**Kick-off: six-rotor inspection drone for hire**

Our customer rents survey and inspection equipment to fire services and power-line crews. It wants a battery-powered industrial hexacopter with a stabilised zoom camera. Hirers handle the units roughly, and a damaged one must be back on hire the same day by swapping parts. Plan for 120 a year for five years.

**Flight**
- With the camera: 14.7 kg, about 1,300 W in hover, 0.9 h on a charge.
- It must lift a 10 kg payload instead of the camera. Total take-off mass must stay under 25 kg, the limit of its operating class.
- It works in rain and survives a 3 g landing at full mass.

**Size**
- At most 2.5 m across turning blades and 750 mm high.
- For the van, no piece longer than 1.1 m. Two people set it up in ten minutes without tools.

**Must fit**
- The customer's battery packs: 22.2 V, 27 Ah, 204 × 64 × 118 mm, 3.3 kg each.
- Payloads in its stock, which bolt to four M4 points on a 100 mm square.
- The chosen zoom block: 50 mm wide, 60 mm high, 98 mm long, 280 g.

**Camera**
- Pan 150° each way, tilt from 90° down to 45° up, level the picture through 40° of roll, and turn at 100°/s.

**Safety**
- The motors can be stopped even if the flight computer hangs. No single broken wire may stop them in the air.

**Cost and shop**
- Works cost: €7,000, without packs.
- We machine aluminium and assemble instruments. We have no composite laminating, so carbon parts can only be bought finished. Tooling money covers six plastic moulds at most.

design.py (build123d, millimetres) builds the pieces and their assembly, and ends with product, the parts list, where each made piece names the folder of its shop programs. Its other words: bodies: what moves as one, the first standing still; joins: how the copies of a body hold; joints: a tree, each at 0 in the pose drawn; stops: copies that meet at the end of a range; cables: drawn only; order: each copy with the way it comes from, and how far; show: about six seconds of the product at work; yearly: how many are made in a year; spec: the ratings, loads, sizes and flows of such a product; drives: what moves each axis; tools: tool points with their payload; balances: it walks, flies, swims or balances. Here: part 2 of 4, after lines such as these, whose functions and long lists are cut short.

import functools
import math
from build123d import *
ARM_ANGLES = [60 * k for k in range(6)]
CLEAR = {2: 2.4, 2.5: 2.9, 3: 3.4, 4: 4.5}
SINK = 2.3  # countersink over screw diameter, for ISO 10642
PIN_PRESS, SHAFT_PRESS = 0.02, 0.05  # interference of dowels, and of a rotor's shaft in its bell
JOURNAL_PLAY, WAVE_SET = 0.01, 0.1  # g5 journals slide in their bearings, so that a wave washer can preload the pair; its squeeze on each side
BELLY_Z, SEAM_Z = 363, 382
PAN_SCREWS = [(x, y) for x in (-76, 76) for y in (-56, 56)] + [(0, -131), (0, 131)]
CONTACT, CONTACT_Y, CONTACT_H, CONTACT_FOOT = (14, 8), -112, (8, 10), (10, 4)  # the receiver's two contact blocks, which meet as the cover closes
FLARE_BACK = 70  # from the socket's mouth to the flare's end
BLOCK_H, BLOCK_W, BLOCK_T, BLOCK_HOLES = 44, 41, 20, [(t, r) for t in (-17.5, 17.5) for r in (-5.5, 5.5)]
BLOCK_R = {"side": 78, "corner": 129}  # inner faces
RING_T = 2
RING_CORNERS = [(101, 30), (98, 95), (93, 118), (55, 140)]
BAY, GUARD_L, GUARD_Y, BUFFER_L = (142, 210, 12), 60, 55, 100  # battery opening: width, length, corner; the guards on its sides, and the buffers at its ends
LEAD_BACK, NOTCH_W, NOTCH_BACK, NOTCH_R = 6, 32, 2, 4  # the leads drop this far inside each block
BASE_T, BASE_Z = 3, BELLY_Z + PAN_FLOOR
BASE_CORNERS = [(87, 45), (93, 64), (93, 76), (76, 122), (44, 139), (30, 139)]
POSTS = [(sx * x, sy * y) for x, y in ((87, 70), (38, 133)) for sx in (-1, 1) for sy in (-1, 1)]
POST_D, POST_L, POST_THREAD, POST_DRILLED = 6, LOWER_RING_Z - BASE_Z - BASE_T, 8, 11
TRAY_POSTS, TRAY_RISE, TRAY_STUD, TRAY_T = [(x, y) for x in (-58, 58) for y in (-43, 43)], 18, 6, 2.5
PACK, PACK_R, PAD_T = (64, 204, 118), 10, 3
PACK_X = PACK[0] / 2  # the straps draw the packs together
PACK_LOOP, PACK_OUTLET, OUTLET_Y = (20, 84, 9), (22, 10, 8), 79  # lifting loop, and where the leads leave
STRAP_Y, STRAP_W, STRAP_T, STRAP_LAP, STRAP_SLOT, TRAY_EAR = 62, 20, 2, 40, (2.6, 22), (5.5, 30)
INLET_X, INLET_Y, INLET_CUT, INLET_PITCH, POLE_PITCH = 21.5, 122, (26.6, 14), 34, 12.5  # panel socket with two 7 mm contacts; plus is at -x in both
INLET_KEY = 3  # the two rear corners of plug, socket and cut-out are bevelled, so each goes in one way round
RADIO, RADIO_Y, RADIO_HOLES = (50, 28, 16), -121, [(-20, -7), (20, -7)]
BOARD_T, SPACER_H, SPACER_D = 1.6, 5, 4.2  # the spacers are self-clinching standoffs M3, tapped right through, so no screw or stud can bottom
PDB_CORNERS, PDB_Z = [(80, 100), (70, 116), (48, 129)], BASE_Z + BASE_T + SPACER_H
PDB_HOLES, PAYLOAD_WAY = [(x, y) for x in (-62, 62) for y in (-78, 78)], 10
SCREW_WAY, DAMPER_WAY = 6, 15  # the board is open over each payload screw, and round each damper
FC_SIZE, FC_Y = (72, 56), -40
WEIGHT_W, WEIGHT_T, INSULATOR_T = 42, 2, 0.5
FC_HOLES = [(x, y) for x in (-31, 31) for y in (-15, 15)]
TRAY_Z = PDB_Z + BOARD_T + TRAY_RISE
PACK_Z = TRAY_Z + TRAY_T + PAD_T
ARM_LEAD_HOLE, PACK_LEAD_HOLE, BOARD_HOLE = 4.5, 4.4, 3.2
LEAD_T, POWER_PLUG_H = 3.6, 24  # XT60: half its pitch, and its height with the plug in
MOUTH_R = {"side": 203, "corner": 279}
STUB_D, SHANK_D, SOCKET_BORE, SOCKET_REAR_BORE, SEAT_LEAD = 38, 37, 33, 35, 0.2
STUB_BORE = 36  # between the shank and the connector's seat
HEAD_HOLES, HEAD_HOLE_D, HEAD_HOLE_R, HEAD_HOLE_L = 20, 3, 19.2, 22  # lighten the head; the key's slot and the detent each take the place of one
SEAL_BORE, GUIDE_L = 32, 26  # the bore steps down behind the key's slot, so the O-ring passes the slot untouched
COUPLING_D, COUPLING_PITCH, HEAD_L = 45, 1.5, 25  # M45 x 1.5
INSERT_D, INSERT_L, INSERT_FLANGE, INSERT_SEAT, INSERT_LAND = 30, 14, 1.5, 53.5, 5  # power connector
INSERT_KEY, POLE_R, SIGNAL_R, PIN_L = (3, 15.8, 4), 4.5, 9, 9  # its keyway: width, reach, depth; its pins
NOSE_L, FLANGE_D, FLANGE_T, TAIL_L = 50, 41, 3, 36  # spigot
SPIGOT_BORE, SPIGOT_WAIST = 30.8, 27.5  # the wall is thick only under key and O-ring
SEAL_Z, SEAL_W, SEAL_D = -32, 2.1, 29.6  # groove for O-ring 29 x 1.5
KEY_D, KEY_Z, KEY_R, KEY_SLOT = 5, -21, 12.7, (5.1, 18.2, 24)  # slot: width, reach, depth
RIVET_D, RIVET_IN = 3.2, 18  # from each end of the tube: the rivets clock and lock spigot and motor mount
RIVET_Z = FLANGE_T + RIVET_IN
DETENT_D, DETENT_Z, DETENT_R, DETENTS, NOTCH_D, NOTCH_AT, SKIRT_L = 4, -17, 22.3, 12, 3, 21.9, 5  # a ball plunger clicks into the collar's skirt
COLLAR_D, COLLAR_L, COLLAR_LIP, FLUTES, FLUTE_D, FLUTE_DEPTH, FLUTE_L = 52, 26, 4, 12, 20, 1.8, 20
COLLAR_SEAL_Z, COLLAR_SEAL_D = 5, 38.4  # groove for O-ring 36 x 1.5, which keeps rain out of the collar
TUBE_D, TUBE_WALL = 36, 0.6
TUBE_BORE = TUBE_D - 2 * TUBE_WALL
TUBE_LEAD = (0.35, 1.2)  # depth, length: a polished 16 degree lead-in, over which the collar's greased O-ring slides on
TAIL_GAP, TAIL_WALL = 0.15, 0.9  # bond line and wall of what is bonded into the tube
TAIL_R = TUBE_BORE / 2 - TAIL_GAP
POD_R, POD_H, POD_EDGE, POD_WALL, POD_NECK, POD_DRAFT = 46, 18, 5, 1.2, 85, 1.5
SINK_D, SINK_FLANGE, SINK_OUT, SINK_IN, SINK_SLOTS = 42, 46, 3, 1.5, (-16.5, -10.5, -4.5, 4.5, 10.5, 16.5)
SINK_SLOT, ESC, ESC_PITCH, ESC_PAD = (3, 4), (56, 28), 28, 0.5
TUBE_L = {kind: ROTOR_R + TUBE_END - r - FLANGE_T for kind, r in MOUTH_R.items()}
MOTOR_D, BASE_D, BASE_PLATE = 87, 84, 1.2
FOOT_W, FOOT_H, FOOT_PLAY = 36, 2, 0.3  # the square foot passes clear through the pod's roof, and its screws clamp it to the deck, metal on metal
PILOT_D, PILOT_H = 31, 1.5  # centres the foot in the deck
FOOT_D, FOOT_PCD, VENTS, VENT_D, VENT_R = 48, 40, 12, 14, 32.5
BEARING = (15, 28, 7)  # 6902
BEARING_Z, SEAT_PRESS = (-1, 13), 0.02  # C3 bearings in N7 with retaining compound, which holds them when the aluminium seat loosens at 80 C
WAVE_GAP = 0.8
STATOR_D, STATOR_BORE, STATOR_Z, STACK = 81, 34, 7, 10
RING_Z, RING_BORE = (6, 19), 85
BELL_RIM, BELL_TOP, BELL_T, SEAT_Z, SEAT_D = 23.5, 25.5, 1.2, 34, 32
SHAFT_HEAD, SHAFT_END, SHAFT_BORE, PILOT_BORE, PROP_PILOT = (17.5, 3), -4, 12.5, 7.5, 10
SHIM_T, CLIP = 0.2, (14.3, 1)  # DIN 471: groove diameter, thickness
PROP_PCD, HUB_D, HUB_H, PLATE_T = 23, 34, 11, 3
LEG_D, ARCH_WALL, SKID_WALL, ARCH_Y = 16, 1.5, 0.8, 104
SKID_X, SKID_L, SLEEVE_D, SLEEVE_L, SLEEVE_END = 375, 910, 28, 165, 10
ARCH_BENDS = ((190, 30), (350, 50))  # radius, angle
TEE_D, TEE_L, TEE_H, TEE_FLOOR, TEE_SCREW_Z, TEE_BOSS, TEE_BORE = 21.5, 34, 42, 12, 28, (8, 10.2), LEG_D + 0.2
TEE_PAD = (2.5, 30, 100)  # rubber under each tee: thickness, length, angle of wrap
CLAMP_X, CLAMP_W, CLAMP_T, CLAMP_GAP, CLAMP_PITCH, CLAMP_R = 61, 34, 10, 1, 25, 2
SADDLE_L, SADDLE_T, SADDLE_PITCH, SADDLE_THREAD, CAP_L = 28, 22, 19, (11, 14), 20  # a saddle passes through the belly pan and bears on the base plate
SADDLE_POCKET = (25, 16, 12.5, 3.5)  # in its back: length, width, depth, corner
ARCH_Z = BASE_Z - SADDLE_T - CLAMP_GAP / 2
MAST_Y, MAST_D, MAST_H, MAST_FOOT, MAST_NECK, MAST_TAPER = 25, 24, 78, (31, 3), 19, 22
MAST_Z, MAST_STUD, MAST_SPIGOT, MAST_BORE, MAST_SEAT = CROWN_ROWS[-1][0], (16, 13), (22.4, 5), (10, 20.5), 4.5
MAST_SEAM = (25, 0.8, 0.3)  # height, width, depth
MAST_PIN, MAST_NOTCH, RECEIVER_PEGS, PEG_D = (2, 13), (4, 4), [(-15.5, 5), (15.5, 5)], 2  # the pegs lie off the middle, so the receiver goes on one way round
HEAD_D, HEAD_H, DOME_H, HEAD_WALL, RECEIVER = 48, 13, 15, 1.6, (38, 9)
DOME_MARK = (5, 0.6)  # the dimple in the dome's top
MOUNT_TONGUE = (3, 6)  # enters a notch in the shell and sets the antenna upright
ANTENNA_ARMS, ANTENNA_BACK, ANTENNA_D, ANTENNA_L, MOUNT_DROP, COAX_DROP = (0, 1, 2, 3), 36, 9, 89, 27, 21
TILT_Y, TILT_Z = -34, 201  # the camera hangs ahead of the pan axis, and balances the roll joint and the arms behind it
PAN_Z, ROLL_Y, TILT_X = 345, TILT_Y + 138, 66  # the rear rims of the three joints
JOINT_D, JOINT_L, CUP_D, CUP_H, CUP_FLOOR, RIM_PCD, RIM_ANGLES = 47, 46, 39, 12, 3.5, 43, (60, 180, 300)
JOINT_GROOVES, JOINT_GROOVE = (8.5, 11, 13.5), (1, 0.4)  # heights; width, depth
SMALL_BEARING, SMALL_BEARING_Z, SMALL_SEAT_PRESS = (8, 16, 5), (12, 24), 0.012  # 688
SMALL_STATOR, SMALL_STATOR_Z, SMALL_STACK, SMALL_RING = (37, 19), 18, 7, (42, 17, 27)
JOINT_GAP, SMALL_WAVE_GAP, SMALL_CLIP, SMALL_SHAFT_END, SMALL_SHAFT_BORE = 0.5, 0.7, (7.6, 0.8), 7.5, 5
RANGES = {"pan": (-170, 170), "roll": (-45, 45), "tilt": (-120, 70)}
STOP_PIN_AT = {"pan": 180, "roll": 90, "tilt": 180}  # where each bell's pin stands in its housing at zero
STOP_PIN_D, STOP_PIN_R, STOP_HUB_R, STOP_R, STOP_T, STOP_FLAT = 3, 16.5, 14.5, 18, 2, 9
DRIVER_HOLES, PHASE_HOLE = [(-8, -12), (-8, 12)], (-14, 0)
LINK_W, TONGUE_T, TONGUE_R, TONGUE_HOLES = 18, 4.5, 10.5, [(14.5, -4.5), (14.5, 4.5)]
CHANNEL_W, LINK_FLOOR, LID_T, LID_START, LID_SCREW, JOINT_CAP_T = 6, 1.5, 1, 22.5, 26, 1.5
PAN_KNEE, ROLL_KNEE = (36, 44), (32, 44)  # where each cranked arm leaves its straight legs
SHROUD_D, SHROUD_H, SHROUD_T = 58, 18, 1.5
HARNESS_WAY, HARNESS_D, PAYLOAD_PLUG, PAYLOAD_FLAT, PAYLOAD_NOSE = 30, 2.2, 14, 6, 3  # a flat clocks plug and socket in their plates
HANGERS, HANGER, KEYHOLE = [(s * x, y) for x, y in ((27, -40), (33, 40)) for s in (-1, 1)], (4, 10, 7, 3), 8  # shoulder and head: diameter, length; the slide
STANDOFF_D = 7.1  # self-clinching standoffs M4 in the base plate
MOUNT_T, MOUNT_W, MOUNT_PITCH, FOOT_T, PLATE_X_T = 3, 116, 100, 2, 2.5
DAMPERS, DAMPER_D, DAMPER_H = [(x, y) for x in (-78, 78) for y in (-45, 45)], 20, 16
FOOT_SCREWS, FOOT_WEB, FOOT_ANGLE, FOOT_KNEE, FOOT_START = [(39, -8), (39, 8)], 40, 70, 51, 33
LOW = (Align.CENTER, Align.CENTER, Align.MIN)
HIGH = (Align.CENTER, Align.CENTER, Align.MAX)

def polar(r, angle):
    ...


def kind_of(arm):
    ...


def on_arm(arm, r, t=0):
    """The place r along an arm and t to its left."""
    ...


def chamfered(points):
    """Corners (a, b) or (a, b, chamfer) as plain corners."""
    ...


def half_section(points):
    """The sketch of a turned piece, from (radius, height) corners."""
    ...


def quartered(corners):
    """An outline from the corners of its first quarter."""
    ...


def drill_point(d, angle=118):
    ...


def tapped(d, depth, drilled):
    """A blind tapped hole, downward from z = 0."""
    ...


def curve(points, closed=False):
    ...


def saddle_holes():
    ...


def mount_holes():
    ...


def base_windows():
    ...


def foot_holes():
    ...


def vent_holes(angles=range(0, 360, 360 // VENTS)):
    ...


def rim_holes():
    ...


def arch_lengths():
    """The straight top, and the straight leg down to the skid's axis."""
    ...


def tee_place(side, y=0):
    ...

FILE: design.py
def make_arch():
    top, leg = arch_lengths()
    with BuildPart() as arch:
        with BuildLine() as path:
            at, heading = Vector(top / 2, 0, ARCH_Z), 0
            way = lambda length, angle: Vector(length, 0, 0).rotate(Axis.Y, -angle)
            Line((0, 0, ARCH_Z), at)
            for radius, angle in ARCH_BENDS:
                centre = at + way(radius, heading - 90)
                middle, end = (centre + way(radius, heading + 90 - a) for a in (angle / 2, angle))
                ThreePointArc(at, middle, end)
                at, heading = end, heading - angle
            Line(at, at + way(leg - TEE_FLOOR, heading))
        with BuildSketch(Plane.YZ):
            with Locations((0, ARCH_Z)):
                Circle(LEG_D / 2)
                Circle(LEG_D / 2 - ARCH_WALL, mode=Mode.SUBTRACT)
        sweep(path=path.line)
        with Locations(tee_place(1) * Pos(0, 0, TEE_SCREW_Z) * Rot(0, 90, 0)):
            Hole(CLEAR[3] / 2, 12)
        mirror(about=Plane.YZ)
    return arch.part


def make_skid():
    with BuildPart() as skid:
        with BuildSketch():
            Circle(LEG_D / 2)
            Circle(LEG_D / 2 - SKID_WALL, mode=Mode.SUBTRACT)
        extrude(amount=SKID_L / 2, both=True)
    return skid.part


def tee_outside():
    with BuildPart() as tee:
        with Locations(Rot(90, 0, 0)):
            Cylinder(TEE_D / 2 + 0.5, TEE_L)
        Cylinder(TEE_D / 2, TEE_H, align=LOW)
        with Locations(*[Pos(0, 0, TEE_SCREW_Z) * Rot(0, a, 0) for a in (-90, 90)]):
            Cone(TEE_BOSS[0] / 2 + 0.4, TEE_BOSS[0] / 2, TEE_BOSS[1], align=LOW)
            with Locations((0, 0, TEE_BOSS[1])):
                Cone(TEE_BOSS[0] / 2, TEE_BOSS[0] / 2 + 0.1, 1, align=LOW, mode=Mode.SUBTRACT)  # seats for the cross screw
    return tee.part


def make_tee():
    with BuildPart() as tee:
        add(tee_outside())
        with Locations(Rot(90, 0, 0)):
            Hole(TEE_BORE / 2, TEE_L)
        with Locations((0, 0, TEE_H)):
            Hole(TEE_BORE / 2, TEE_H - TEE_FLOOR)
            Hole(LEG_D / 2 - ARCH_WALL, TEE_H)
        with Locations(Pos(0, 0, TEE_SCREW_Z) * Rot(0, 90, 0)):
            Hole(CLEAR[3] / 2, TEE_D)
    return tee.part


def make_tee_pad():
    thick, long, wrap = TEE_PAD
    r = TEE_D / 2 + 0.5
    with BuildPart() as pad:
        with BuildSketch(Plane.XZ):
            Circle(r + thick)
            Circle(r, mode=Mode.SUBTRACT)
            Polygon((0, 0), polar(3 * r, -90 - wrap / 2), polar(3 * r, -90 + wrap / 2), align=None, mode=Mode.INTERSECT)
        extrude(amount=long / 2, both=True)
    return pad.part


def make_skid_sleeve():
    with BuildPart() as sleeve:
        Cylinder(SLEEVE_D / 2, SLEEVE_L, align=LOW)
        fillet(sleeve.edges().sort_by(Axis.Z)[-1], 8)
        fillet(sleeve.edges().sort_by(Axis.Z)[0], 3)
        Hole(LEG_D / 2, SLEEVE_L - SLEEVE_END)
    return sleeve.part


CLAMP_HOLES = [(0, -CLAMP_PITCH / 2), (0, CLAMP_PITCH / 2)]
SADDLE_HOLES = [(side * SADDLE_PITCH / 2, y) for _, y in CLAMP_HOLES for side in (-1, 1)]


def clamp_plan(length):
    with BuildSketch() as plan:
        RectangleRounded(length, CLAMP_W, CLAMP_R)
    return plan.sketch.face()


def clamp_half(length, thick):
    """Its split face is z = 0; the tube's axis lies half the gap above."""
    with BuildPart() as half:
        extrude(clamp_plan(length), thick, dir=(0, 0, -1))
        with Locations(Pos(0, 0, CLAMP_GAP / 2) * Rot(0, 90, 0)):
            Hole(LEG_D / 2, length)
    return half.part


def saddle_pocket():
    long, wide, _, corner = SADDLE_POCKET
    with BuildSketch(Plane.XY.offset(-SADDLE_T)) as pocket:
        RectangleRounded(long, wide, corner)
    return pocket.sketch.face()


def make_saddle():
    with BuildPart() as saddle:
        add(clamp_half(SADDLE_L, SADDLE_T))
        extrude(saddle_pocket(), SADDLE_POCKET[2], dir=(0, 0, 1), mode=Mode.SUBTRACT)
        with Locations(*CLAMP_HOLES):
            add(tapped(4, *SADDLE_THREAD), mode=Mode.SUBTRACT)
        with Locations(*SADDLE_HOLES):
            CounterSinkHole(CLEAR[3] / 2, SINK * 1.5, counter_sink_angle=90)
    return saddle.part


def make_clamp_cap():
    with BuildPart() as cap:
        add(clamp_half(CAP_L, CLAMP_T))
        with Locations(*CLAMP_HOLES):
            Hole(CLEAR[4] / 2)
    return cap.part


# ---------------------------------------------------------------- frame, aluminium here
def block_screws():
    return [on_arm(arm, BLOCK_R[kind_of(arm)] + BLOCK_T / 2 + r, t) for arm in range(6) for t, r in BLOCK_HOLES]


def peg_screws():
    return [on_arm(arm, BLOCK_R[kind_of(arm)] + BLOCK_T / 2) for arm in range(6)]


INLET_SCREWS = [(s * INLET_X + d * INLET_PITCH / 2, INLET_Y) for s in (-1, 1) for d in (-1, 1)]
RADIO_SCREWS = [(x, RADIO_Y - y) for x, y in RADIO_HOLES]
FC_POSTS = [(x, FC_Y + y) for x, y in FC_HOLES]
SPACERS = PDB_HOLES + TRAY_POSTS


def keyed(w, h, bevel):
    """An oblong whose two rear corners are bevelled."""
    return Face(Wire.make_polygon(chamfered([(-w / 2, -h / 2), (w / 2, -h / 2), (w / 2, h / 2, bevel), (-w / 2, h / 2, bevel)])))


def flatted(r, flat):
    with BuildSketch() as plan:
        Circle(r)
        split(bisect_by=Plane.ZX.offset(flat), keep=Keep.BOTTOM)
    return plan.sketch.face()


def make_frame_ring():
    """The upper and the lower ring are alike."""
    with BuildPart() as plate:
        with BuildSketch() as plan:
            Polygon(*quartered(RING_CORNERS), align=None)
            fillet(plan.vertices(), 4)
            RectangleRounded(*BAY, mode=Mode.SUBTRACT)
            for arm in range(6):
                with Locations(on_arm(arm, BLOCK_R[kind_of(arm)] - NOTCH_BACK - 15)):
                    RectangleRounded(30, NOTCH_W, NOTCH_R, rotation=ARM_ANGLES[arm], mode=Mode.SUBTRACT)
            with Locations((-INLET_X, INLET_Y), (INLET_X, INLET_Y)):
                add(keyed(*INLET_CUT, INLET_KEY + 0.8), mode=Mode.SUBTRACT)
        extrude(amount=RING_T)
        with Locations(*block_screws(), *peg_screws(), *POSTS, *INLET_SCREWS, *RADIO_SCREWS):
            Hole(CLEAR[3] / 2)
    return plate.part


def make_socket_block():
    with BuildPart() as seat:
        with BuildSketch():
            RectangleRounded(BLOCK_H, BLOCK_W, 1)
            Circle(SHANK_D / 2, mode=Mode.SUBTRACT)
        extrude(amount=BLOCK_T)
        chamfer([e for e in seat.edges().filter_by(GeomType.CIRCLE) if e.radius > 10], SEAT_LEAD)
        for side in (-1, 1):
            with Locations(*[Pos(side * BLOCK_H / 2, t, BLOCK_T / 2 + r) * Rot(0, side * 90, 0) for t, r in BLOCK_HOLES]):
                add(tapped(3, 7.5, 9.5), mode=Mode.SUBTRACT)
        with Locations(Pos(BLOCK_H / 2, 0, BLOCK_T / 2) * Rot(0, 90, 0)):
            Hole(1.5, 6)  # M3, for the screw that clocks the socket
    return seat.part


def make_base_plate():
    with BuildPart() as plate:
        with BuildSketch() as plan:
            Polygon(*quartered(BASE_CORNERS), align=None)
            fillet(plan.vertices(), 6)
            add(base_windows(), mode=Mode.SUBTRACT)
            add(flatted(PAYLOAD_PLUG / 2 + 0.1, PAYLOAD_FLAT + 0.1), mode=Mode.SUBTRACT)
        extrude(amount=BASE_T)
        with Locations(*saddle_holes(), *PAN_SCREWS, *HANGERS, *FC_POSTS):
            Hole(1.5)  # M3
        with Locations(*SPACERS):
            Hole(SPACER_D / 2)
        with Locations(*mount_holes()):
            Hole(STANDOFF_D / 2)
        with Locations(*[Pos(x, y) * Rot(180, 0, 0) for x, y in POSTS]):
            CounterSinkHole(CLEAR[3] / 2, SINK * 1.5, counter_sink_angle=90)
    return plate.part


def post_profile():
    r = POST_D / 2
    return [(0, 0), (r, 0, 0.3), (r, POST_L, 0.3), (0, POST_L)]


def make_frame_post():
    with BuildPart() as post:
        revolve(half_section(post_profile()), Axis.Z)
        with Locations(Pos(0, 0, POST_L), Rot(180, 0, 0)):
            add(tapped(3, POST_THREAD, POST_DRILLED), mode=Mode.SUBTRACT)
    return post.part


TRAY_PLAN = (2 * PACK_X + PACK[0], PACK[1] - 4)


def tray_windows():
    with BuildSketch() as windows:
        with GridLocations(2 * PACK_X - 8, 48, 2, 4):
            RectangleRounded(48, 38, 8)
    return windows.sketch


def make_battery_tray():
    """Lifts out through the battery opening, and lays the flight controller bare."""
    with BuildPart() as tray:
        with BuildSketch():
            RectangleRounded(*TRAY_PLAN, 14)
            with Locations((0, -STRAP_Y), (0, STRAP_Y)):
                RectangleRounded(TRAY_PLAN[0] + 2 * TRAY_EAR[0], TRAY_EAR[1], 3)
                with GridLocations(TRAY_PLAN[0] + STRAP_SLOT[0], 1, 2, 1):
                    RectangleRounded(*STRAP_SLOT, 1, mode=Mode.SUBTRACT)  # the straps stay in these slots
            add(tray_windows(), mode=Mode.SUBTRACT)
        extrude(amount=TRAY_T)
        with Locations(*[(*p, TRAY_T) for p in TRAY_POSTS]):
            CounterSinkHole(CLEAR[3] / 2, SINK * 1.5, counter_sink_angle=90)
    return tray.part


def make_tray_pad():
    with BuildPart() as pad:
        with BuildSketch():
            RectangleRounded(*TRAY_PLAN, 14)
            add(tray_windows(), mode=Mode.SUBTRACT)
        extrude(amount=PAD_T)
        with Locations(*TRAY_POSTS):
            Hole(3.5)  # for the tray's screws
    return pad.part


def lead_r(arm):
    return BLOCK_R[kind_of(arm)] - LEAD_BACK


def make_distribution_board():
    with BuildPart() as board:
        with BuildSketch():
            Polygon(*quartered(PDB_CORNERS), align=None)
            Circle(PAYLOAD_WAY / 2, mode=Mode.SUBTRACT)
        extrude(amount=BOARD_T)
        with Locations(*SPACERS):
            Hole(BOARD_HOLE / 2)
        with Locations(*mount_holes()):
            Hole(SCREW_WAY / 2)
        with Locations(*FC_POSTS):
            Hole(DAMPER_WAY / 2)
        with Locations(*[on_arm(arm, lead_r(arm), t) for arm in range(6) for t in (-LEAD_T, LEAD_T)]):
            Hole(ARM_LEAD_HOLE / 2)
        with Locations((-INLET_X, INLET_Y), (INLET_X, INLET_Y)):
            with GridLocations(POLE_PITCH, 1, 2, 1):
                Hole(PACK_LEAD_HOLE / 2)
    return board.part


def make_flight_controller():
    with BuildPart() as board:
        with BuildSketch():
            RectangleRounded(*FC_SIZE, 3)
        extrude(amount=BOARD_T)
        with Locations(*FC_HOLES):
            Hole(BOARD_HOLE / 2)
    return board.part


def controller_plate(thickness):
    with BuildPart() as plate:
        with BuildSketch():
            RectangleRounded(FC_SIZE[0], WEIGHT_W, 3)
        extrude(amount=thickness)
        with Locations(*FC_HOLES):
            Hole(CLEAR[3] / 2)
    return plate.part


def make_sensor_weight():
    """Tunes the dampers, and stiffens the board under the inertial sensors."""
    return controller_plate(WEIGHT_T)


def make_weight_insulator():
    return controller_plate(INSULATOR_T)


# ---------------------------------------------------------------- arm coupling; z = 0 is the socket's mouth
CLOCKING_HOLE, RIVET_HOLE = 3.1, RIVET_D + 0.05


def socket_length(kind):
    return MOUTH_R[kind] - BLOCK_R[kind]


def stub_recess(kind):
    """(radius, height) corners where the bore widens between shank and connector."""
    start, end = BLOCK_T + 4 - socket_length(kind), -INSERT_SEAT - INSERT_LAND - 3
    return [(SOCKET_REAR_BORE / 2, start), (STUB_BORE / 2, start + 3), (STUB_BORE / 2, end - 1), (SOCKET_REAR_BORE / 2, end)]


def socket_profile(kind, recess=True):
    end, land = -socket_length(kind), -INSERT_SEAT - INSERT_LAND
    return [(SOCKET_BORE / 2, 0, 0.8), (COUPLING_D / 2, 0, 1.2), (COUPLING_D / 2, -HEAD_L, 1.2), (STUB_D / 2, -HEAD_L), (STUB_D / 2, end + BLOCK_T),
            (SHANK_D / 2 - 0.025, end + BLOCK_T), (SHANK_D / 2 - 0.025, end, 0.5), (SOCKET_REAR_BORE / 2, end, 0.3), *stub_recess(kind) * recess, (SOCKET_REAR_BORE / 2, land - 2),
            (INSERT_D / 2, land), (INSERT_D / 2, -INSERT_SEAT, 0.3), (SEAL_BORE / 2, -INSERT_SEAT), (SEAL_BORE / 2, -GUIDE_L - 2), (SOCKET_BORE / 2, -GUIDE_L)]


def clocking_angle(kind):
    """Of the holes for the clocking screw, from the key's slot."""
    return 90 if kind == "side" else 0


def head_holes():
    return [polar(HEAD_HOLE_R, 360 * k / HEAD_HOLES) for k in range(HEAD_HOLES) if 2 * k % HEAD_HOLES]


def socket(kind):
    width, reach, depth = KEY_SLOT
    with BuildPart() as part:
        revolve(half_section(socket_profile(kind)), Axis.Z)
        with BuildSketch():
            SlotCenterPoint((reach - 3, 0), (reach, 0), width)
        extrude(amount=-depth, mode=Mode.SUBTRACT)
        with Locations(*head_holes()):
            Hole(HEAD_HOLE_D / 2, HEAD_HOLE_L)
        with Locations((0, 0, -INSERT_SEAT)):
            Box(INSERT_KEY[1], INSERT_KEY[0], INSERT_LAND + 2, align=(Align.MIN, Align.CENTER, Align.MAX), mode=Mode.SUBTRACT)  # clocks the receptacle
        with Locations(Pos(-COUPLING_D / 2, 0, DETENT_Z) * Rot(0, -90, 0)):
            Hole((DETENT_D - PIN_PRESS) / 2, 8)
        with Locations(Pos(0, 0, BLOCK_T / 2 - socket_length(kind)) * Rot(0, 0, clocking_angle(kind)) * Rot(0, 90, 0)):
            Hole(CLOCKING_HOLE / 2, STUB_D)  # either hole takes the clocking screw
    return part.part


def make_side_socket():
    return socket("side")


def make_corner_socket():
    return socket("corner")


def spigot_profile(groove=True):
    guide, nose, tail, top, seat = SOCKET_BORE / 2 - 0.03, SEAL_BORE / 2 - 0.03, TAIL_R, FLANGE_T + TAIL_L, INSERT_L - NOSE_L + 0.3
    seal = [(nose, SEAL_Z - SEAL_W / 2), (SEAL_D / 2, SEAL_Z - SEAL_W / 2), (SEAL_D / 2, SEAL_Z + SEAL_W / 2), (nose, SEAL_Z + SEAL_W / 2)]
    return [(INSERT_D / 2, -NOSE_L, 0.2), (nose, -NOSE_L, 0.4), *seal * groove, (nose, -GUIDE_L), (guide, 1 - GUIDE_L), (guide, 0), (FLANGE_D / 2, 0, 0.3), (FLANGE_D / 2, FLANGE_T, 0.3),
            (tail, FLANGE_T), (tail, top, 0.4), (tail - TAIL_WALL, top, 0.2), (tail - TAIL_WALL, FLANGE_T + 4), (SPIGOT_BORE / 2, FLANGE_T + 1),
            (SPIGOT_BORE / 2, KEY_Z + KEY_D + 1), (SPIGOT_WAIST / 2, KEY_Z + KEY_D - 1), (SPIGOT_WAIST / 2, seat + 1.3), (INSERT_D / 2, seat)]


def make_spigot():
    with BuildPart() as spigot:
        revolve(half_section(spigot_profile()), Axis.Z)
        with Locations(Pos(SOCKET_BORE / 2, 0, KEY_Z) * Rot(0, 90, 0)):
            Hole((KEY_D - PIN_PRESS) / 2, 5)
        with Locations((0, 0, -NOSE_L)):
            Box(SEAL_BORE, INSERT_KEY[0], INSERT_KEY[2], align=(Align.MIN, Align.CENTER, Align.MIN), mode=Mode.SUBTRACT)  # clocks the plug
        with Locations(*[Pos(0, 0, RIVET_Z) * Rot(0, 0, a) * Rot(0, 90, 0) for a in (0, 90)]):
            Hole(RIVET_HOLE / 2, TUBE_D)  # the rivet goes into the one of these four that belongs to the arm's kind
    return spigot.part


COLLAR_TOP = FLANGE_T + COLLAR_LIP
COLLAR_RELIEF = (COUPLING_D + 0.4, -1)  # diameter, start


def collar_profile(groove=True):
    low, r, lip, (relief, start) = COLLAR_TOP - COLLAR_L, COUPLING_D / 2, TUBE_D / 2 + 0.2, COLLAR_RELIEF
    above, below = COLLAR_SEAL_Z + SEAL_W / 2, COLLAR_SEAL_Z - SEAL_W / 2
    seal = [(lip, above), (COLLAR_SEAL_D / 2, above), (COLLAR_SEAL_D / 2, below), (lip, below)]
    return [(relief / 2, low, 0.3), (COLLAR_D / 2, low, 0.8), (COLLAR_D / 2, COLLAR_TOP, 1.5), (lip, COLLAR_TOP, 0.3), *seal * groove, (lip, FLANGE_T, 0.3),
            (relief / 2, FLANGE_T), (relief / 2, start), (r, start), (r, low + SKIRT_L), (relief / 2, low + SKIRT_L)]


FLUTE_R = COLLAR_D / 2 + FLUTE_D / 2 - FLUTE_DEPTH


def make_collar():
    with BuildPart() as collar:
        revolve(half_section(collar_profile()), Axis.Z)
        with BuildSketch(Plane.XY.offset(COLLAR_TOP)):
            with PolarLocations(FLUTE_R, FLUTES):
                Circle(FLUTE_D / 2)
        extrude(amount=-FLUTE_L, mode=Mode.SUBTRACT)
        with BuildSketch(Plane.XY.offset(COLLAR_TOP - COLLAR_L)):
            with PolarLocations(NOTCH_AT, DETENTS):
                Circle(NOTCH_D / 2)
        extrude(amount=SKIRT_L - 0.5, mode=Mode.SUBTRACT)
    return collar.part


def tube_profile(kind):
    r, bore, (deep, long) = TUBE_D / 2, TUBE_BORE / 2, TUBE_LEAD
    return [(bore, 0), (r - deep, 0), (r, long), (r, TUBE_L[kind]), (bore, TUBE_L[kind])]


def arm_tube(kind):
    with BuildPart() as tube:
        revolve(half_section(tube_profile(kind)), Axis.Z)
        with Locations(*[Pos(TUBE_D / 2, 0, z) * Rot(0, 90, 0) for z in (RIVET_IN, TUBE_L[kind] - RIVET_IN)]):
            Hole(RIVET_HOLE / 2, 3)
    return tube.part


def make_side_tube():
    return arm_tube("side")


def make_corner_tube():
    return arm_tube("corner")


# ---------------------------------------------------------------- rotor motor; z = 0 is the underside of its base
def sink_profile():
    """z = 0 lies on the pod's floor."""
    low = -POD_WALL - SINK_OUT
    return [(0, low), (SINK_D / 2, low, 1), (SINK_D / 2, 0), (SINK_FLANGE / 2, 0), (SINK_FLANGE / 2, SINK_IN, 0.3), (0, SINK_IN)]


ESC_HOLES = [(-ESC_PITCH / 2, 0), (ESC_PITCH / 2, 0)]


def make_heat_sink():
    with BuildPart() as sink:
        revolve(half_section(sink_profile()), Axis.Z)
        with BuildSketch(Plane.XY.offset(-POD_WALL - SINK_OUT)):
            with Locations(*[(0, y) for y in SINK_SLOTS]):
                Rectangle(SINK_FLANGE, SINK_SLOT[0])
        extrude(amount=SINK_SLOT[1], mode=Mode.SUBTRACT)
        with Locations(*ESC_HOLES):
            Hole(1.25)  # M2.5
    return sink.part


TUBE_TOP = BEARING_Z[1] + BEARING[2]
BELL_UNDER = BELL_TOP - BELL_T


def motor_base_profile():
    seat, low, tube = (BEARING[1] - SEAT_PRESS) / 2, BEARING_Z[0] + BEARING[2], STATOR_BORE / 2 - 0.02
    pilot, end = PILOT_D / 2 - 0.025, -FOOT_H - PILOT_H
    return [(seat, 0.5 - FOOT_H), (seat + 0.3, -FOOT_H), (seat + 0.3, end), (pilot, end, 0.3), (pilot, -FOOT_H),
            (FOOT_D / 2, -FOOT_H, 0.4), (FOOT_D / 2, 0), (BASE_D / 2, 0, 0.3), (BASE_D / 2, BASE_PLATE, 0.3), (FOOT_D / 2, BASE_PLATE),
            (FOOT_D / 2, STATOR_Z, 0.3), (tube, STATOR_Z), (tube, TUBE_TOP, 0.5), (seat, TUBE_TOP, 0.3), (seat, BEARING_Z[1]), (seat - 1.3, BEARING_Z[1]), (seat - 1.3, low), (seat, low)]


def make_motor_base():
    with BuildPart() as base:
        revolve(half_section(motor_base_profile()), Axis.Z)
        for z, high in ((-FOOT_H, FOOT_H), (BASE_PLATE, STATOR_Z)):
            with BuildSketch(Plane.XY.offset(z)):
                Circle(BASE_D / 2)
                Rectangle(FOOT_W, FOOT_W, mode=Mode.SUBTRACT)
            extrude(amount=high, mode=Mode.SUBTRACT)
        with Locations(*foot_holes()):
            Hole(2)  # M4
        with Locations(*vent_holes()):
            Hole(VENT_D / 2)
    return base.part


def bell_profile():
    bore, (head, deep), lip, ring = BEARING[0] / 2, SHAFT_HEAD, RING_BORE / 2 - 0.03, RING_Z[1]
    return [(bore, BELL_UNDER, 0.3), (SEAT_D / 2 + 2, BELL_UNDER), (lip - BELL_T, BELL_RIM - BELL_T), (lip - BELL_T, ring - 1.7), (lip, ring - 1.7, 0.3), (lip, ring), (MOTOR_D / 2, ring),
            (MOTOR_D / 2, BELL_RIM, 0.8), (SEAT_D / 2 + 2, BELL_TOP), (SEAT_D / 2, BELL_TOP + 2), (SEAT_D / 2, SEAT_Z, 0.3),
            (head / 2 + 0.25, SEAT_Z, 0.3), (head / 2 + 0.25, SEAT_Z - deep), (bore, SEAT_Z - deep, 0.3)]


def prop_holes():
    return [polar(PROP_PCD / 2, a) for a in (45, 135, 225, 315)]


def make_motor_bell():
    with BuildPart() as bell:
        revolve(half_section(bell_profile()), Axis.Z)
        with Locations(*prop_holes()):
            Hole(1.5)  # M3
    return bell.part


CLIP_Z = BEARING_Z[0] - SHIM_T - CLIP[1]


def clip_groove(r, d, z, t):
    return [(r, z), (d / 2, z), (d / 2, z + t + 0.1), (r, z + t + 0.1)]


SHAFT_BORE_END, PILOT_BORE_END = SEAT_Z - SHAFT_HEAD[1] - 3, SEAT_Z + HUB_H - 6

def motor_shaft_profile(groove=True):
    """Closed at the top, so that no rain runs through it into the pod."""
    r, (head, deep), top = (BEARING[0] - JOURNAL_PLAY) / 2, SHAFT_HEAD, SEAT_Z + HUB_H - 3
    seat = (BEARING[0] + SHAFT_PRESS) / 2
    return [(SHAFT_BORE / 2, SHAFT_END, 0.3), (r, SHAFT_END, 0.4), *clip_groove(r, CLIP[0], CLIP_Z, CLIP[1]) * groove, (r, BELL_UNDER - 1), (seat, BELL_UNDER), (seat, SEAT_Z - deep),
            (head / 2, SEAT_Z - deep), (head / 2, SEAT_Z - 0.2, 0.3), (PROP_PILOT / 2 - 0.05, SEAT_Z - 0.2), (PROP_PILOT / 2 - 0.05, top, 0.5),
            (0, top), (0, PILOT_BORE_END + drill_point(PILOT_BORE, 140)), (PILOT_BORE / 2, PILOT_BORE_END),
            (PILOT_BORE / 2, SHAFT_BORE_END + drill_point(SHAFT_BORE - PILOT_BORE, 140)), (SHAFT_BORE / 2, SHAFT_BORE_END)]


def make_motor_shaft():
    with BuildPart() as shaft:
        revolve(half_section(motor_shaft_profile()), Axis.Z)
    return shaft.part


def spacer_profile():
    r, h = BEARING[0] / 2 + 0.1, BELL_UNDER - TUBE_TOP - WAVE_GAP
    return [(r, 0), (r + 1.8, 0, 0.2), (r + 1.8, h, 0.2), (r, h)]


def make_shaft_spacer():
    with BuildPart() as spacer:
        revolve(half_section(spacer_profile()), Axis.Z)
    return spacer.part


def propeller_plate_profile():
    pilot = PROP_PILOT / 2 - 0.1
    return [(2.5, -2), (pilot, -2, 0.4), (pilot, 0), (HUB_D / 2, 0), (HUB_D / 2, PLATE_T, 0.6), (2.5, PLATE_T)]


def make_propeller_plate():
    with BuildPart() as plate:
        revolve(half_section(propeller_plate_profile()), Axis.Z)
        with Locations(*[(x, y, PLATE_T) for x, y in prop_holes()]):
            CounterSinkHole(CLEAR[3] / 2, SINK * 1.5, counter_sink_angle=90)
    return plate.part


# ---------------------------------------------------------------- mast and antennas
MAST_RELIEF = (MAST_STUD[0] - 2.3, 3)


def mast_profile(groove=True):
    (stud, deep), (foot, thick), (spigot, high), (narrow, wide), (relief, long) = MAST_STUD, MAST_FOOT, MAST_SPIGOT, MAST_BORE, MAST_RELIEF
    neck = [(stud / 2, -long), (relief / 2, -long), (relief / 2, 0)] if groove else [(stud / 2, 0)]
    waist = [(MAST_NECK / 2, thick), (MAST_NECK / 2, thick + 3), (MAST_D / 2, MAST_TAPER)]
    z, width, depth = MAST_SEAM
    waist += [(MAST_D / 2, z), (MAST_D / 2 - depth, z), (MAST_D / 2 - depth, z + width), (MAST_D / 2, z + width)] * groove
    return [(narrow / 2, -deep), (stud / 2, -deep, 1.2), *neck, (foot / 2, 0), (foot / 2, thick, 0.8), *waist, (MAST_D / 2, MAST_H), (spigot / 2, MAST_H), (spigot / 2, MAST_H + high, 0.3),
            (wide / 2, MAST_H + high), (wide / 2, MAST_TAPER), (narrow / 2, MAST_TAPER - drill_point(wide - narrow, 140))]


def make_mast():
    with BuildPart() as mast:
        revolve(half_section(mast_profile()), Axis.Z)
        with Locations((0, MAST_PIN[1])):
            Hole((MAST_PIN[0] - PIN_PRESS) / 2, MAST_FOOT[1] + 1)
        with Locations((0, 0, MAST_H + MAST_SPIGOT[1])):
            Box(MAST_NOTCH[0], MAST_D, MAST_NOTCH[1], align=(Align.CENTER, Align.MIN, Align.MAX), mode=Mode.SUBTRACT)
    return mast.part


def make_mast_head():
    r, (spigot, high), w = HEAD_D / 2, MAST_SPIGOT, HEAD_WALL
    with BuildPart() as head:
        revolve(half_section([(spigot / 2 + 0.1, 0), (r - 2.5, 0, 2), (r, HEAD_H), (r - w - 0.15, HEAD_H), (r - w - 0.15, HEAD_H + 1.5), (r - 2 * w, HEAD_H + 1.5),
                              (r - 2.5 - w, w), (spigot / 2 + 3, w), (spigot / 2 + 3, high + 0.5), (spigot / 2 + 0.1, high + 0.5)]), Axis.Z)
        with Locations((0, MAST_BORE[1] / 2 - 1, high + 0.5)):
            Box(MAST_NOTCH[0] - 0.2, 3, MAST_NOTCH[1], align=(Align.CENTER, Align.MIN, Align.MAX))  # key
        with Locations(*[(x, y, w) for x, y in RECEIVER_PEGS]):
            Cylinder(PEG_D + 0.5, high + 0.5 - w, align=LOW)
            with Locations((0, 0, high + 0.5 - w)):
                Cylinder(PEG_D / 2, RECEIVER[1] / 2 - 1, align=LOW)
    return head.part


def make_mast_dome():
    r, w, skirt = HEAD_D / 2, HEAD_WALL, 3
    with BuildPart() as dome:
        with BuildSketch(Plane.XZ):
            for inset, mode in ((0, Mode.ADD), (w, Mode.SUBTRACT)):
                Rectangle(2 * (r - inset), 2 * skirt, mode=mode)
                with Locations((0, skirt)):
                    Ellipse(r - inset, DOME_H - skirt - inset, mode=mode)
            Rectangle(r, DOME_H, align=Align.MIN, mode=Mode.INTERSECT)
            with Locations((0, DOME_H)):
                Rectangle(DOME_MARK[0], 2 * DOME_MARK[1], mode=Mode.SUBTRACT)
        revolve(axis=Axis.Z)
    return dome.part


MOUNT_L = FLARE_BACK - ANTENNA_BACK


def make_antenna_mount():
    """Bonded under a stub: x along the arm from the antenna, z from the arm's axis."""
    with BuildPart() as mount:
        with BuildSketch(Plane.XY.offset(-STUB_D / 2 + 2)):
            with Locations((-MOUNT_L, 0)):
                Rectangle(MOUNT_L, 12, align=(Align.MIN, Align.CENTER))
            Circle(6)
        extrude(amount=STUB_D / 2 - 2 - MOUNT_DROP)
        with Locations((-MOUNT_L - 1, 0, -MOUNT_DROP)):
            with Locations(Rot(0, 7, 0)):
                Box(2 * MOUNT_L - 14, 14, 6.5, mode=Mode.SUBTRACT)
        with Locations((1 - MOUNT_L, 0, -STUB_D / 2 + 1)):
            Box(MOUNT_TONGUE[0] + 1, MOUNT_TONGUE[1], 5.2, align=(Align.MAX, Align.CENTER, Align.MAX))
        with Locations(Rot(0, 90, 0)):
            Hole(STUB_D / 2 + 0.05, 2 * MOUNT_L)
        with Locations((0, 0, -COAX_DROP - 1.2)):
            Box(MOUNT_L + MOUNT_TONGUE[0] + 1, 2.6, 6, align=(Align.MAX, Align.CENTER, Align.MIN), mode=Mode.SUBTRACT)
        with Locations((0, 0, 2 - MOUNT_DROP)):
            Box(7.3, 7.3, 10, align=LOW, mode=Mode.SUBTRACT)
            Hole(3.3, 3)
    return mount.part


# ---------------------------------------------------------------- gimbal; in a joint z = 0 is the housing's rim and the arm leaves along x
HOUSING_H = CUP_H + CUP_FLOOR
SMALL_TUBE_TOP = SMALL_BEARING_Z[1] + SMALL_BEARING[2]
BELL_FLOOR = (SMALL_TUBE_TOP + SMALL_WAVE_GAP, JOINT_L - CUP_H)
SMALL_CLIP_Z = SMALL_BEARING_Z[0] - SMALL_CLIP[1]
RIM_THREAD = (5, 7)
STOP_Z = SMALL_TUBE_TOP - STOP_T


def joint_housing_profile(groove=True):
    r, seat, tube, low = JOINT_D / 2, (SMALL_BEARING[1] - SMALL_SEAT_PRESS) / 2, SMALL_STATOR[1] / 2 - 0.02, SMALL_BEARING_Z[0] + SMALL_BEARING[2]
    wide, deep = JOINT_GROOVE
    ribs = [p for z in JOINT_GROOVES for p in ((r, z), (r - deep, z), (r - deep, z + wide), (r, z + wide))]
    return [(CUP_D / 2, 0, 0.3), (r, 0, 0.3), *ribs * groove, (r, HOUSING_H, 0.3), (tube + 1.5, HOUSING_H), (tube + 1.5, SMALL_STATOR_Z), (tube, SMALL_STATOR_Z), (tube, SMALL_TUBE_TOP, 0.3),
            (seat, SMALL_TUBE_TOP, 0.3), (seat, SMALL_BEARING_Z[1]), (seat - 1, SMALL_BEARING_Z[1]), (seat - 1, low), (seat, low), (seat, CUP_H, 0.3), (CUP_D / 2, CUP_H)]


def joint_bell_profile():
    r, bore, (ring, _, top), (under, floor), mouth = JOINT_D / 2, SMALL_BEARING[0] / 2, SMALL_RING, BELL_FLOOR, HOUSING_H + JOINT_GAP
    return [(ring / 2, mouth, 0.3), (r, mouth, 0.3), (r, JOINT_L, 0.3), (CUP_D / 2, JOINT_L, 0.3), (CUP_D / 2, floor), (bore, floor, 0.3), (bore, under), (CUP_D / 2, under), (CUP_D / 2, top), (ring / 2, top)]


def joint_cup(profile, rim, extra=()):
    """A turned cup with the notch and screw holes for an arm's tongue, and three holes in its rim."""
    with BuildPart() as cup:
        revolve(half_section(profile), Axis.Z)
        with Locations(rim):
            with Locations((TONGUE_R, 0)):
                Box(JOINT_D, LINK_W + 0.1, CUP_H, align=(Align.MIN, Align.CENTER, Align.MAX), mode=Mode.SUBTRACT)
            with Locations(*rim_holes()):
                add(tapped(2, *RIM_THREAD), mode=Mode.SUBTRACT)
        for d, places in ((2.5, TONGUE_HOLES), *extra):
            with Locations(*places):
                Hole(d / 2)
    return cup.part


def make_joint_housing():
    with BuildPart() as housing:
        add(joint_cup(joint_housing_profile(), Rot(180, 0, 0), ((2, DRIVER_HOLES), (3, [PHASE_HOLE]))))
        with Locations((STOP_FLAT, 0, STOP_Z)):
            Box(2, SMALL_STATOR[1], STOP_T, align=(Align.MIN, Align.CENTER, Align.MIN), mode=Mode.SUBTRACT)  # keys the stop ring
    return housing.part


def make_joint_bell():
    return joint_cup(joint_bell_profile(), Pos(0, 0, JOINT_L), ((STOP_PIN_D - PIN_PRESS, [(-STOP_PIN_R, 0)]),))


def stop_ring(axis):
    """Cut back where the bell's pin travels; it keeps the harness from being wound up by hand"""
    first, last = (STOP_PIN_AT[axis] + end for end in RANGES[axis])
    with BuildSketch() as travel:
        Polygon((0, 0), *[polar(2 * STOP_R, first + (last - first) * k / 6) for k in range(7)], align=None)
        with Locations(Rot(0, 0, first), Rot(0, 0, last)):
            Rectangle(2 * STOP_R, STOP_PIN_D, align=(Align.MIN, Align.CENTER))
        Circle(STOP_HUB_R, mode=Mode.SUBTRACT)
    with BuildSketch() as bore:
        Circle(SMALL_STATOR[1] / 2 + 0.1)
        split(bisect_by=Plane.YZ.offset(STOP_FLAT + 0.1), keep=Keep.BOTTOM)
    with BuildPart() as stop:
        with BuildSketch():
            Circle(STOP_R)
            add([travel.sketch, bore.sketch], mode=Mode.SUBTRACT)
        extrude(amount=STOP_T)
    return stop.part


def make_pan_stop():
    return stop_ring("pan")


def make_roll_stop():
    return stop_ring("roll")


def make_tilt_stop():
    return stop_ring("tilt")


def joint_shaft_profile(groove=True):
    d, bore, (under, floor) = SMALL_BEARING[0], SMALL_SHAFT_BORE / 2, BELL_FLOOR
    r, seat, head = (d - JOURNAL_PLAY) / 2, d / 2 + 0.02, d / 2 + 1.2
    return [(bore, SMALL_SHAFT_END, 0.4), (r, SMALL_SHAFT_END, 0.3), *clip_groove(r, SMALL_CLIP[0], SMALL_CLIP_Z, SMALL_CLIP[1]) * groove,
            (r, under - 0.4), (seat, under), (seat, floor), (head, floor), (head, floor + 1), (bore, floor + 1)]


def make_joint_shaft():
    with BuildPart() as shaft:
        revolve(half_section(joint_shaft_profile()), Axis.Z)
    return shaft.part


def make_joint_cap():
    with BuildPart() as cap:
        Cylinder(JOINT_D / 2 + 0.5, JOINT_CAP_T, align=LOW)
        with Locations(*rim_holes()):
            Hole(CLEAR[2] / 2)
    return cap.part


def shroud_profile():
    r, t = SHROUD_D / 2, SHROUD_T
    return [(HARNESS_WAY / 2, -t), (r, -t, 0.3), (r, SHROUD_H - t, 0.4), (r - t, SHROUD_H - t), (r - t, 0), (HARNESS_WAY / 2, 0)]


def make_pan_shroud():
    with BuildPart() as shroud:
        revolve(half_section(shroud_profile()), Axis.Z)
        with Locations(*rim_holes()):
            Hole(CLEAR[2] / 2)
    return shroud.part


# A cranked arm lies in its own x, y: it leaves a bell whose axis is y, and enters a housing whose axis is x. Floors of the two cups, knees:
CRANKS = {"pan": (ROLL_Y - CUP_H, PAN_Z - BELL_FLOOR[1] - TILT_Z, *PAN_KNEE), "roll": (TILT_X - CUP_H, ROLL_Y - TILT_Y - BELL_FLOOR[1], *ROLL_KNEE)}
CHANNEL_SHIFT = TONGUE_T + CHANNEL_W / 2 - CUP_H / 2


def crank_line(kind, start, shift=0):
    x, y, kx, ky = CRANKS[kind]
    x, y = x + CUP_H / 2 + shift, y - CUP_H / 2 - shift
    return [(start, y), (kx + shift, y), (x, ky - shift), (x, start)]


def band(line, width, radius):
    """A strip along a line of three legs, with round knees."""
    points = [Vector(p) for p in line]
    normals = [(b - a).normalized().cross(Vector(0, 0, 1)) for a, b in zip(points, points[1:])]
    mitres = [normals[0], *((a + b) / (1 + a.dot(b)) for a, b in zip(normals, normals[1:])), normals[-1]]
    left, right = ([p + m * s * width / 2 for p, m in zip(points, mitres)] for s in (1, -1))
    face = Face(Wire.make_polygon(left + right[::-1]))
    return face.fillet_2d(radius, [v for v in face.vertices() if any((Vector(v) - k).length < 0.01 for k in left[1:3] + right[1:3])])


def lid_screws(kind):
    x, y, _, _ = CRANKS[kind]
    return [(LID_SCREW, y - TONGUE_T / 2), (x + TONGUE_T / 2, LID_SCREW)]


def crank_channel(kind):
    """The cable channel, which opens into the cup at each end."""
    x, y, _, _ = CRANKS[kind]
    with BuildSketch() as channel:
        add(band(crank_line(kind, TONGUE_R - 4, CHANNEL_SHIFT), CHANNEL_W, 3))
        with Locations((CUP_D / 2, y - TONGUE_T)):
            Rectangle(CUP_D / 2 - TONGUE_R + 4, CUP_H, align=Align.MAX)
        with Locations((x + TONGUE_T, CUP_D / 2)):
            Rectangle(CUP_H, CUP_D / 2 - TONGUE_R + 4, align=(Align.MIN, Align.MAX))
    return channel.sketch


def crank(kind):
    x, y, _, _ = CRANKS[kind]
    with BuildPart() as arm:
        with BuildSketch():
            add(band(crank_line(kind, TONGUE_R), CUP_H, 6))
        extrude(amount=LINK_W / 2, both=True)
        with BuildSketch(Plane.XY.offset(LINK_W / 2)):
            add(crank_channel(kind))
        extrude(amount=LINK_FLOOR - LINK_W, mode=Mode.SUBTRACT)
        with Locations(*[(*p, LINK_W / 2) for p in lid_screws(kind)]):
            add(tapped(2, *RIM_THREAD), mode=Mode.SUBTRACT)
        with Locations(*[Pos(r, y, t) * Rot(90, 0, 0) for r, t in TONGUE_HOLES], *[Pos(x, r, t) * Rot(0, 90, 0) for r, t in TONGUE_HOLES]):
            Hole(CLEAR[2.5] / 2, TONGUE_T + 1)
    return arm.part


def crank_lid(kind):
    with BuildPart() as lid:
        with BuildSketch():
            add(band(crank_line(kind, LID_START), CUP_H, 6))
        extrude(amount=LID_T)
        with Locations(*lid_screws(kind)):
            Hole(CLEAR[2] / 2)
    return lid.part


def make_pan_arm():
    return crank("pan")


def make_roll_arm():
    return crank("roll")


def make_pan_arm_lid():
    return crank_lid("pan")


def make_roll_arm_lid():
    return crank_lid("roll")


def make_mount_plate():
    with BuildPart() as plate:
        with BuildSketch():
            RectangleRounded(MOUNT_W, MOUNT_W, 8)
            with Locations((0, -41), (0, 41)):
                RectangleRounded(36, 22, 8, mode=Mode.SUBTRACT)
            for x, y in HANGERS:
                SlotCenterPoint((x, y - KEYHOLE / 2), (x, y), HANGER[0] + 0.4, mode=Mode.SUBTRACT)
                with Locations((x, y - KEYHOLE)):
                    Circle(HANGER[2] / 2 + 0.5, mode=Mode.SUBTRACT)
            with Locations(*pan_screws()):
                Circle(2.75, mode=Mode.SUBTRACT)  # lets the pan screws and their driver through
            add(flatted(PAYLOAD_PLUG / 2 + 0.1, PAYLOAD_FLAT + 0.1), mode=Mode.SUBTRACT)
        extrude(amount=MOUNT_T)
        with Locations(*mount_holes()):
            Hole(CLEAR[4] / 2)
        with Locations(*[(s * x, y) for x, y in FOOT_SCREWS for s in (-1, 1)]):
            Hole(1.5)  # M3
    return plate.part


DAMPER_TOP = PAN_Z + SHROUD_T
FOOT_TOP, FOOT_LOW = BELLY_Z - MOUNT_T, DAMPER_TOP - DAMPER_H
FOOT_HEEL = FOOT_KNEE + (FOOT_TOP - FOOT_LOW) / math.tan(math.radians(FOOT_ANGLE))
FOOT_RAIL = (DAMPER_D - 2, 2 * DAMPERS[-1][1] + DAMPER_D - 2)


def make_mount_foot():
    """A cranked strip with a rail on which two dampers stand."""
    t, x = FOOT_T, DAMPERS[-1][0]
    top = [(FOOT_START, FOOT_TOP), (FOOT_KNEE, FOOT_TOP), (FOOT_HEEL, FOOT_LOW), (x, FOOT_LOW)]
    back = t * math.tan(math.radians(FOOT_ANGLE / 2))
    under = [(x, FOOT_LOW - t), (FOOT_HEEL - back, FOOT_LOW - t), (FOOT_KNEE - back, FOOT_TOP - t), (FOOT_START, FOOT_TOP - t)]
    with BuildPart() as foot:
        with BuildSketch(Plane.XZ) as side:
            Polygon(*(top + under)[::-1], align=None)
            for corner, radius in ((top[1], 2 * t), (top[2], t), (under[1], 2 * t), (under[2], t)):
                fillet(side.vertices().sort_by_distance((*corner, 0))[0], radius)
        extrude(amount=FOOT_WEB / 2, both=True)
        with BuildSketch(Plane.XY.offset(FOOT_LOW)):
            with Locations((x, 0)):
                SlotOverall(FOOT_RAIL[1], FOOT_RAIL[0], rotation=90)
        extrude(amount=-t)
        with Locations(*[(*p, FOOT_TOP) for p in FOOT_SCREWS], *[(*p, FOOT_LOW) for p in DAMPERS if p[0] > 0]):
            Hole(CLEAR[3] / 2, t)
    return foot.part


def pan_screws():
    return [(y, x) for x, y in rim_holes()]


def make_damper_plate():
    with BuildPart() as plate:
        with BuildSketch():
            Circle(SHROUD_D / 2 + 4)
            for x, y in DAMPERS[2:]:
                SlotCenterPoint((0, 0), (x, y), 14)
            Circle(HARNESS_WAY / 2, mode=Mode.SUBTRACT)
        extrude(amount=PLATE_X_T)
        with Locations(*DAMPERS):
            Hole(CLEAR[3] / 2)
        with Locations(*pan_screws()):
            Hole(CLEAR[2] / 2)
    return plate.part


# ---------------------------------------------------------------- bought parts
def ring(outer, bore, z0, z1):
    with BuildPart() as part:
        revolve(half_section([(bore / 2, z0), (outer / 2, z0), (outer / 2, z1), (bore / 2, z1)]), Axis.Z)
    return part.part


def screw(standard, d, length):
    """Origin under the head, or on top of a countersunk one."""
    r = d / 2
    head = {"ISO7380": [(0.95 * d, 0), (0.9 * d, 0.2 * d), (0.4 * d, 0.55 * d)], "ISO7045": [(d, 0), (d, 0.35 * d), (0.6 * d, 0.8 * d)],
            "TAPPING": [(0.95 * d, 0), (0.95 * d, 0.45 * d), (0.6 * d, 0.83 * d)], "ISO10642": [(1.12 * d, 0)]}[standard]
    neck, top = -0.62 * d * (standard == "ISO10642"), head[-1][1]
    with BuildPart() as part:
        revolve(half_section([(0, -length), (r, -length, 0.1 * d), (r, neck), *head, (0, top)]), Axis.Z)
        with BuildSketch(Plane.XY.offset(top)):
            RegularPolygon(0.35 * d, 6)
        extrude(amount=-0.35 * d, mode=Mode.SUBTRACT)
    return part.part


def thumb_screw(d, length, head_d, head_h, waist=0):
    """With a waist, the knurled head stands on a neck over a collar."""
    r = head_d / 2
    neck = [(r, 0.2 * head_h), (waist / 2, 0.3 * head_h), (waist / 2, 0.5 * head_h), (r, 0.6 * head_h)] * bool(waist)
    with BuildPart() as part:
        revolve(half_section([(0, -length), (d / 2, -length, 0.1 * d), (d / 2, 0), (r, 0), *neck, (r, head_h, 0.6), (0, head_h)]), Axis.Z)
        with BuildSketch(Plane.XY.offset(head_h)):
            with PolarLocations(r + 0.3, 12):
                Circle(0.7)
        extrude(amount=-0.7 * head_h, mode=Mode.SUBTRACT)
    return part.part


def hexagon(across, bore, high, stud=0, deep=None):
    """A nut, or a post with a stud below and a blind thread above."""
    with BuildPart() as part:
        with BuildSketch():
            RegularPolygon(across / 2, 6, major_radius=False)
        extrude(amount=high)
        with Locations((0, 0, high)):
            Hole(bore / 2, deep or high)
        if stud:
            Cylinder(bore / 2, stud, align=HIGH)
    return part.part


def dowel(d, length):
    with BuildPart() as pin:
        revolve(half_section([(0, 0), (d / 2, 0, 0.3), (d / 2, length, 0.3), (0, length)]), Axis.Z)
    return pin.part


def o_ring(bore, cord):
    with BuildPart() as seal:
        Torus((bore + cord) / 2, cord / 2)
    return seal.part


def circlip(groove, thick, outer):
    with BuildPart() as clip:
        add(ring(outer, groove, 0, thick))
        Box(outer, groove / 5, 2 * thick, align=(Align.MIN, Align.CENTER, Align.CENTER), mode=Mode.SUBTRACT)
    return clip.part


def wave_washer(outer, bore, thick, gap):
    """It stands in a gap that begins at z = 0."""
    rise = gap + 2 * WAVE_SET - thick
    wave = [(x := outer * k / 12, 0, rise * (1 + math.cos(4 * math.pi * x / (outer + bore))) / 2 - WAVE_SET) for k in range(-7, 8)]
    top = [(x, y, z + thick) for x, y, z in wave]
    with BuildPart() as washer:
        extrude(Face(Wire([curve(wave), Edge.make_line(wave[-1], top[-1]), curve(top[::-1]), Edge.make_line(top[0], wave[0])])), outer, both=True)
        add(ring(outer, bore, -1, gap + 1), mode=Mode.INTERSECT)
    return washer.part


def make_hanger():
    d, long, head, high = HANGER
    with BuildPart() as part:
        revolve(half_section([(0, -BASE_T), (1.5, -BASE_T, 0.3), (1.5, 0), (d / 2, 0), (d / 2, long), (head / 2, long), (head / 2, long + high, 0.6), (0, long + high)]), Axis.Z)
        with BuildSketch(Plane.XY.offset(long + high)):
            RegularPolygon(1.15, 6)
        extrude(amount=-2, mode=Mode.SUBTRACT)
    return part.part


def tube_rivet():
    """As set: its head lies on z = 0."""
    r, grip = RIVET_D / 2, TUBE_WALL + TAIL_GAP + TAIL_WALL + 0.1
    with BuildPart() as rivet:
        revolve(half_section([(0, -grip - 1.8), (r, -grip - 1.8), (r + 0.6, -grip - 0.9), (r + 0.4, -grip), (r, -grip), (r, 0), (2 * r, 0), (2 * r, 0.3), (r / 2, 0.9), (0, 0.9)]), Axis.Z)
    return rivet.part


def make_ball_plunger():
    with BuildPart() as plunger:
        Cylinder(DETENT_D / 2, 5, align=HIGH)
        with Locations((0, 0, -0.6)):
            Sphere(NOTCH_D / 2)
    return plunger.part


def contact_block(high, foot):
    """Its mating face is z = 0; a foot on its back locates it."""
    with BuildPart() as part:
        Box(*CONTACT, high, align=LOW)
        Box(*CONTACT_FOOT, high + foot, align=LOW)
    return part.part


def wound_stator(d, bore, yoke, stack, teeth, overhang):
    coil = 0.8 * 2 * math.pi * (yoke / 2 + 1) / teeth
    with BuildPart() as stator:
        with BuildSketch():
            Circle(d / 2)
            with PolarLocations((d + yoke) / 4 + 1, teeth, 180 / teeth):
                Rectangle((d - yoke) / 2 + 2, coil / 3.2, mode=Mode.SUBTRACT)
            Circle(bore / 2, mode=Mode.SUBTRACT)
        extrude(amount=stack)
        with Locations((0, 0, stack / 2)):
            with PolarLocations((d + yoke) / 4 - 0.6, teeth):
                Box((d - yoke) / 2 - 3.2, coil, stack + 2 * overhang)
    return stator.part


def magnet_ring(outer, bore, gap_d, z0, z1, stack_z, stack, poles):
    with BuildPart() as rotor:
        add(ring(outer, bore, z0, z1))
        with BuildSketch(Plane.XY.offset(stack_z)):
            with PolarLocations((gap_d + bore) / 4 + 0.05, poles):
                Rectangle((bore - gap_d) / 2 + 0.1, 0.8 * math.pi * gap_d / poles)
        extrude(amount=stack)
    return rotor.part


ESC_Z = POD_WALL - POD_H + SINK_IN + ESC_PAD  # from the arm's axis
ESC_T = 3


def make_speed_controller():
    long, wide = ESC
    with BuildPart() as esc:
        Box(long, wide, ESC_T, align=LOW)
        with Locations((0, 0, ESC_T)):
            with GridLocations(7, 7, 3, 2):
                Box(5, 6, 1.2, align=LOW)
            with Locations((0, 2 - wide / 2)):
                Box(16, 4, 6, align=LOW)  # bullet sockets for the phases, on the far side, which leaves the leads slack to open the pod
            with Locations((3 - long / 2, 0)):
                Box(6, 24, 6.5, align=LOW)  # supply terminals and signal plug
        with Locations(*[Pos(19, y, ESC_T + 4) * Rot(0, 90, 0) for y in (-9, 9)]):
            Cylinder(4.2, 16)
        with Locations(*ESC_HOLES):
            Hole(CLEAR[2.5] / 2)
    return esc.part


def make_thermal_pad():
    with BuildPart() as pad:
        Box(38, ESC[1] - 2, ESC_PAD, align=LOW)
        with Locations(*ESC_HOLES):
            Hole(2)
    return pad.part


def arm_connector(plug):
    """The mating face is z = 0 and the body lies above it. A rib clocks it in its seat."""
    with BuildPart() as insert:
        Cylinder(SEAL_BORE / 2 - 0.4, INSERT_FLANGE, align=LOW)
        Box(INSERT_KEY[1] - 0.3, INSERT_KEY[0] - 0.06, INSERT_FLANGE + INSERT_KEY[2] - 0.3, align=(Align.MIN, Align.CENTER, Align.MIN))
        Cylinder(INSERT_D / 2 - 0.04, INSERT_FLANGE + INSERT_L, align=LOW)
        for places, d in (([(0, -POLE_R), (0, POLE_R)], 5), ([(SIGNAL_R, -2.5), (SIGNAL_R, 2.5)], 2)):
            with Locations(*places):
                if plug:
                    Cylinder(d / 2, PIN_L, align=HIGH)
                else:
                    Hole(d / 2, PIN_L + 1)
    return insert.part


def make_pack():
    with BuildPart() as pack:
        with BuildSketch():
            RectangleRounded(*PACK[:2], PACK_R)
        extrude(amount=PACK[2])
        fillet(pack.edges().group_by(Axis.Z)[-1], 3)
        with Locations((0, -OUTLET_Y - 6, PACK[2])):
            with GridLocations(7, 1, 5, 1):
                Hole(1.5, 0.6)  # charge display
        with Locations((0, OUTLET_Y, PACK[2])):
            Box(*PACK_OUTLET, align=LOW)
        wide, long, high = PACK_LOOP
        with BuildSketch(Plane.YZ.offset(-wide / 2)):
            with Locations((0, PACK[2])):
                Ellipse(long / 2, high)
                Ellipse(long / 2 - 4, high - 1.5, mode=Mode.SUBTRACT)
        extrude(amount=wide)  # webbing loop that goes round the pack, to lift it by
    return pack.part


def webbing(inside, high):
    """A U of strap; the inside of its floor is z = 0."""
    with BuildPart() as strap:
        with BuildSketch(Plane.XZ):
            with Locations((0, high)):
                Rectangle(inside + 2 * STRAP_T, high + STRAP_T, align=(Align.CENTER, Align.MAX))
                Rectangle(inside, high, align=(Align.CENTER, Align.MAX), mode=Mode.SUBTRACT)
        extrude(amount=STRAP_W / 2, both=True)
    return strap.part


def make_strap():
    return webbing(TRAY_PLAN[0], PACK_Z + PACK[2] - TRAY_Z - 4)


def make_strap_closure():
    return webbing(TRAY_PLAN[0] + 2 * STRAP_T, STRAP_LAP + 4)


INLET_FLANGE, INLET_H, INLET_MOUTH, BATTERY_PLUG_H = 4, 10, (22.8, 10.6), 12
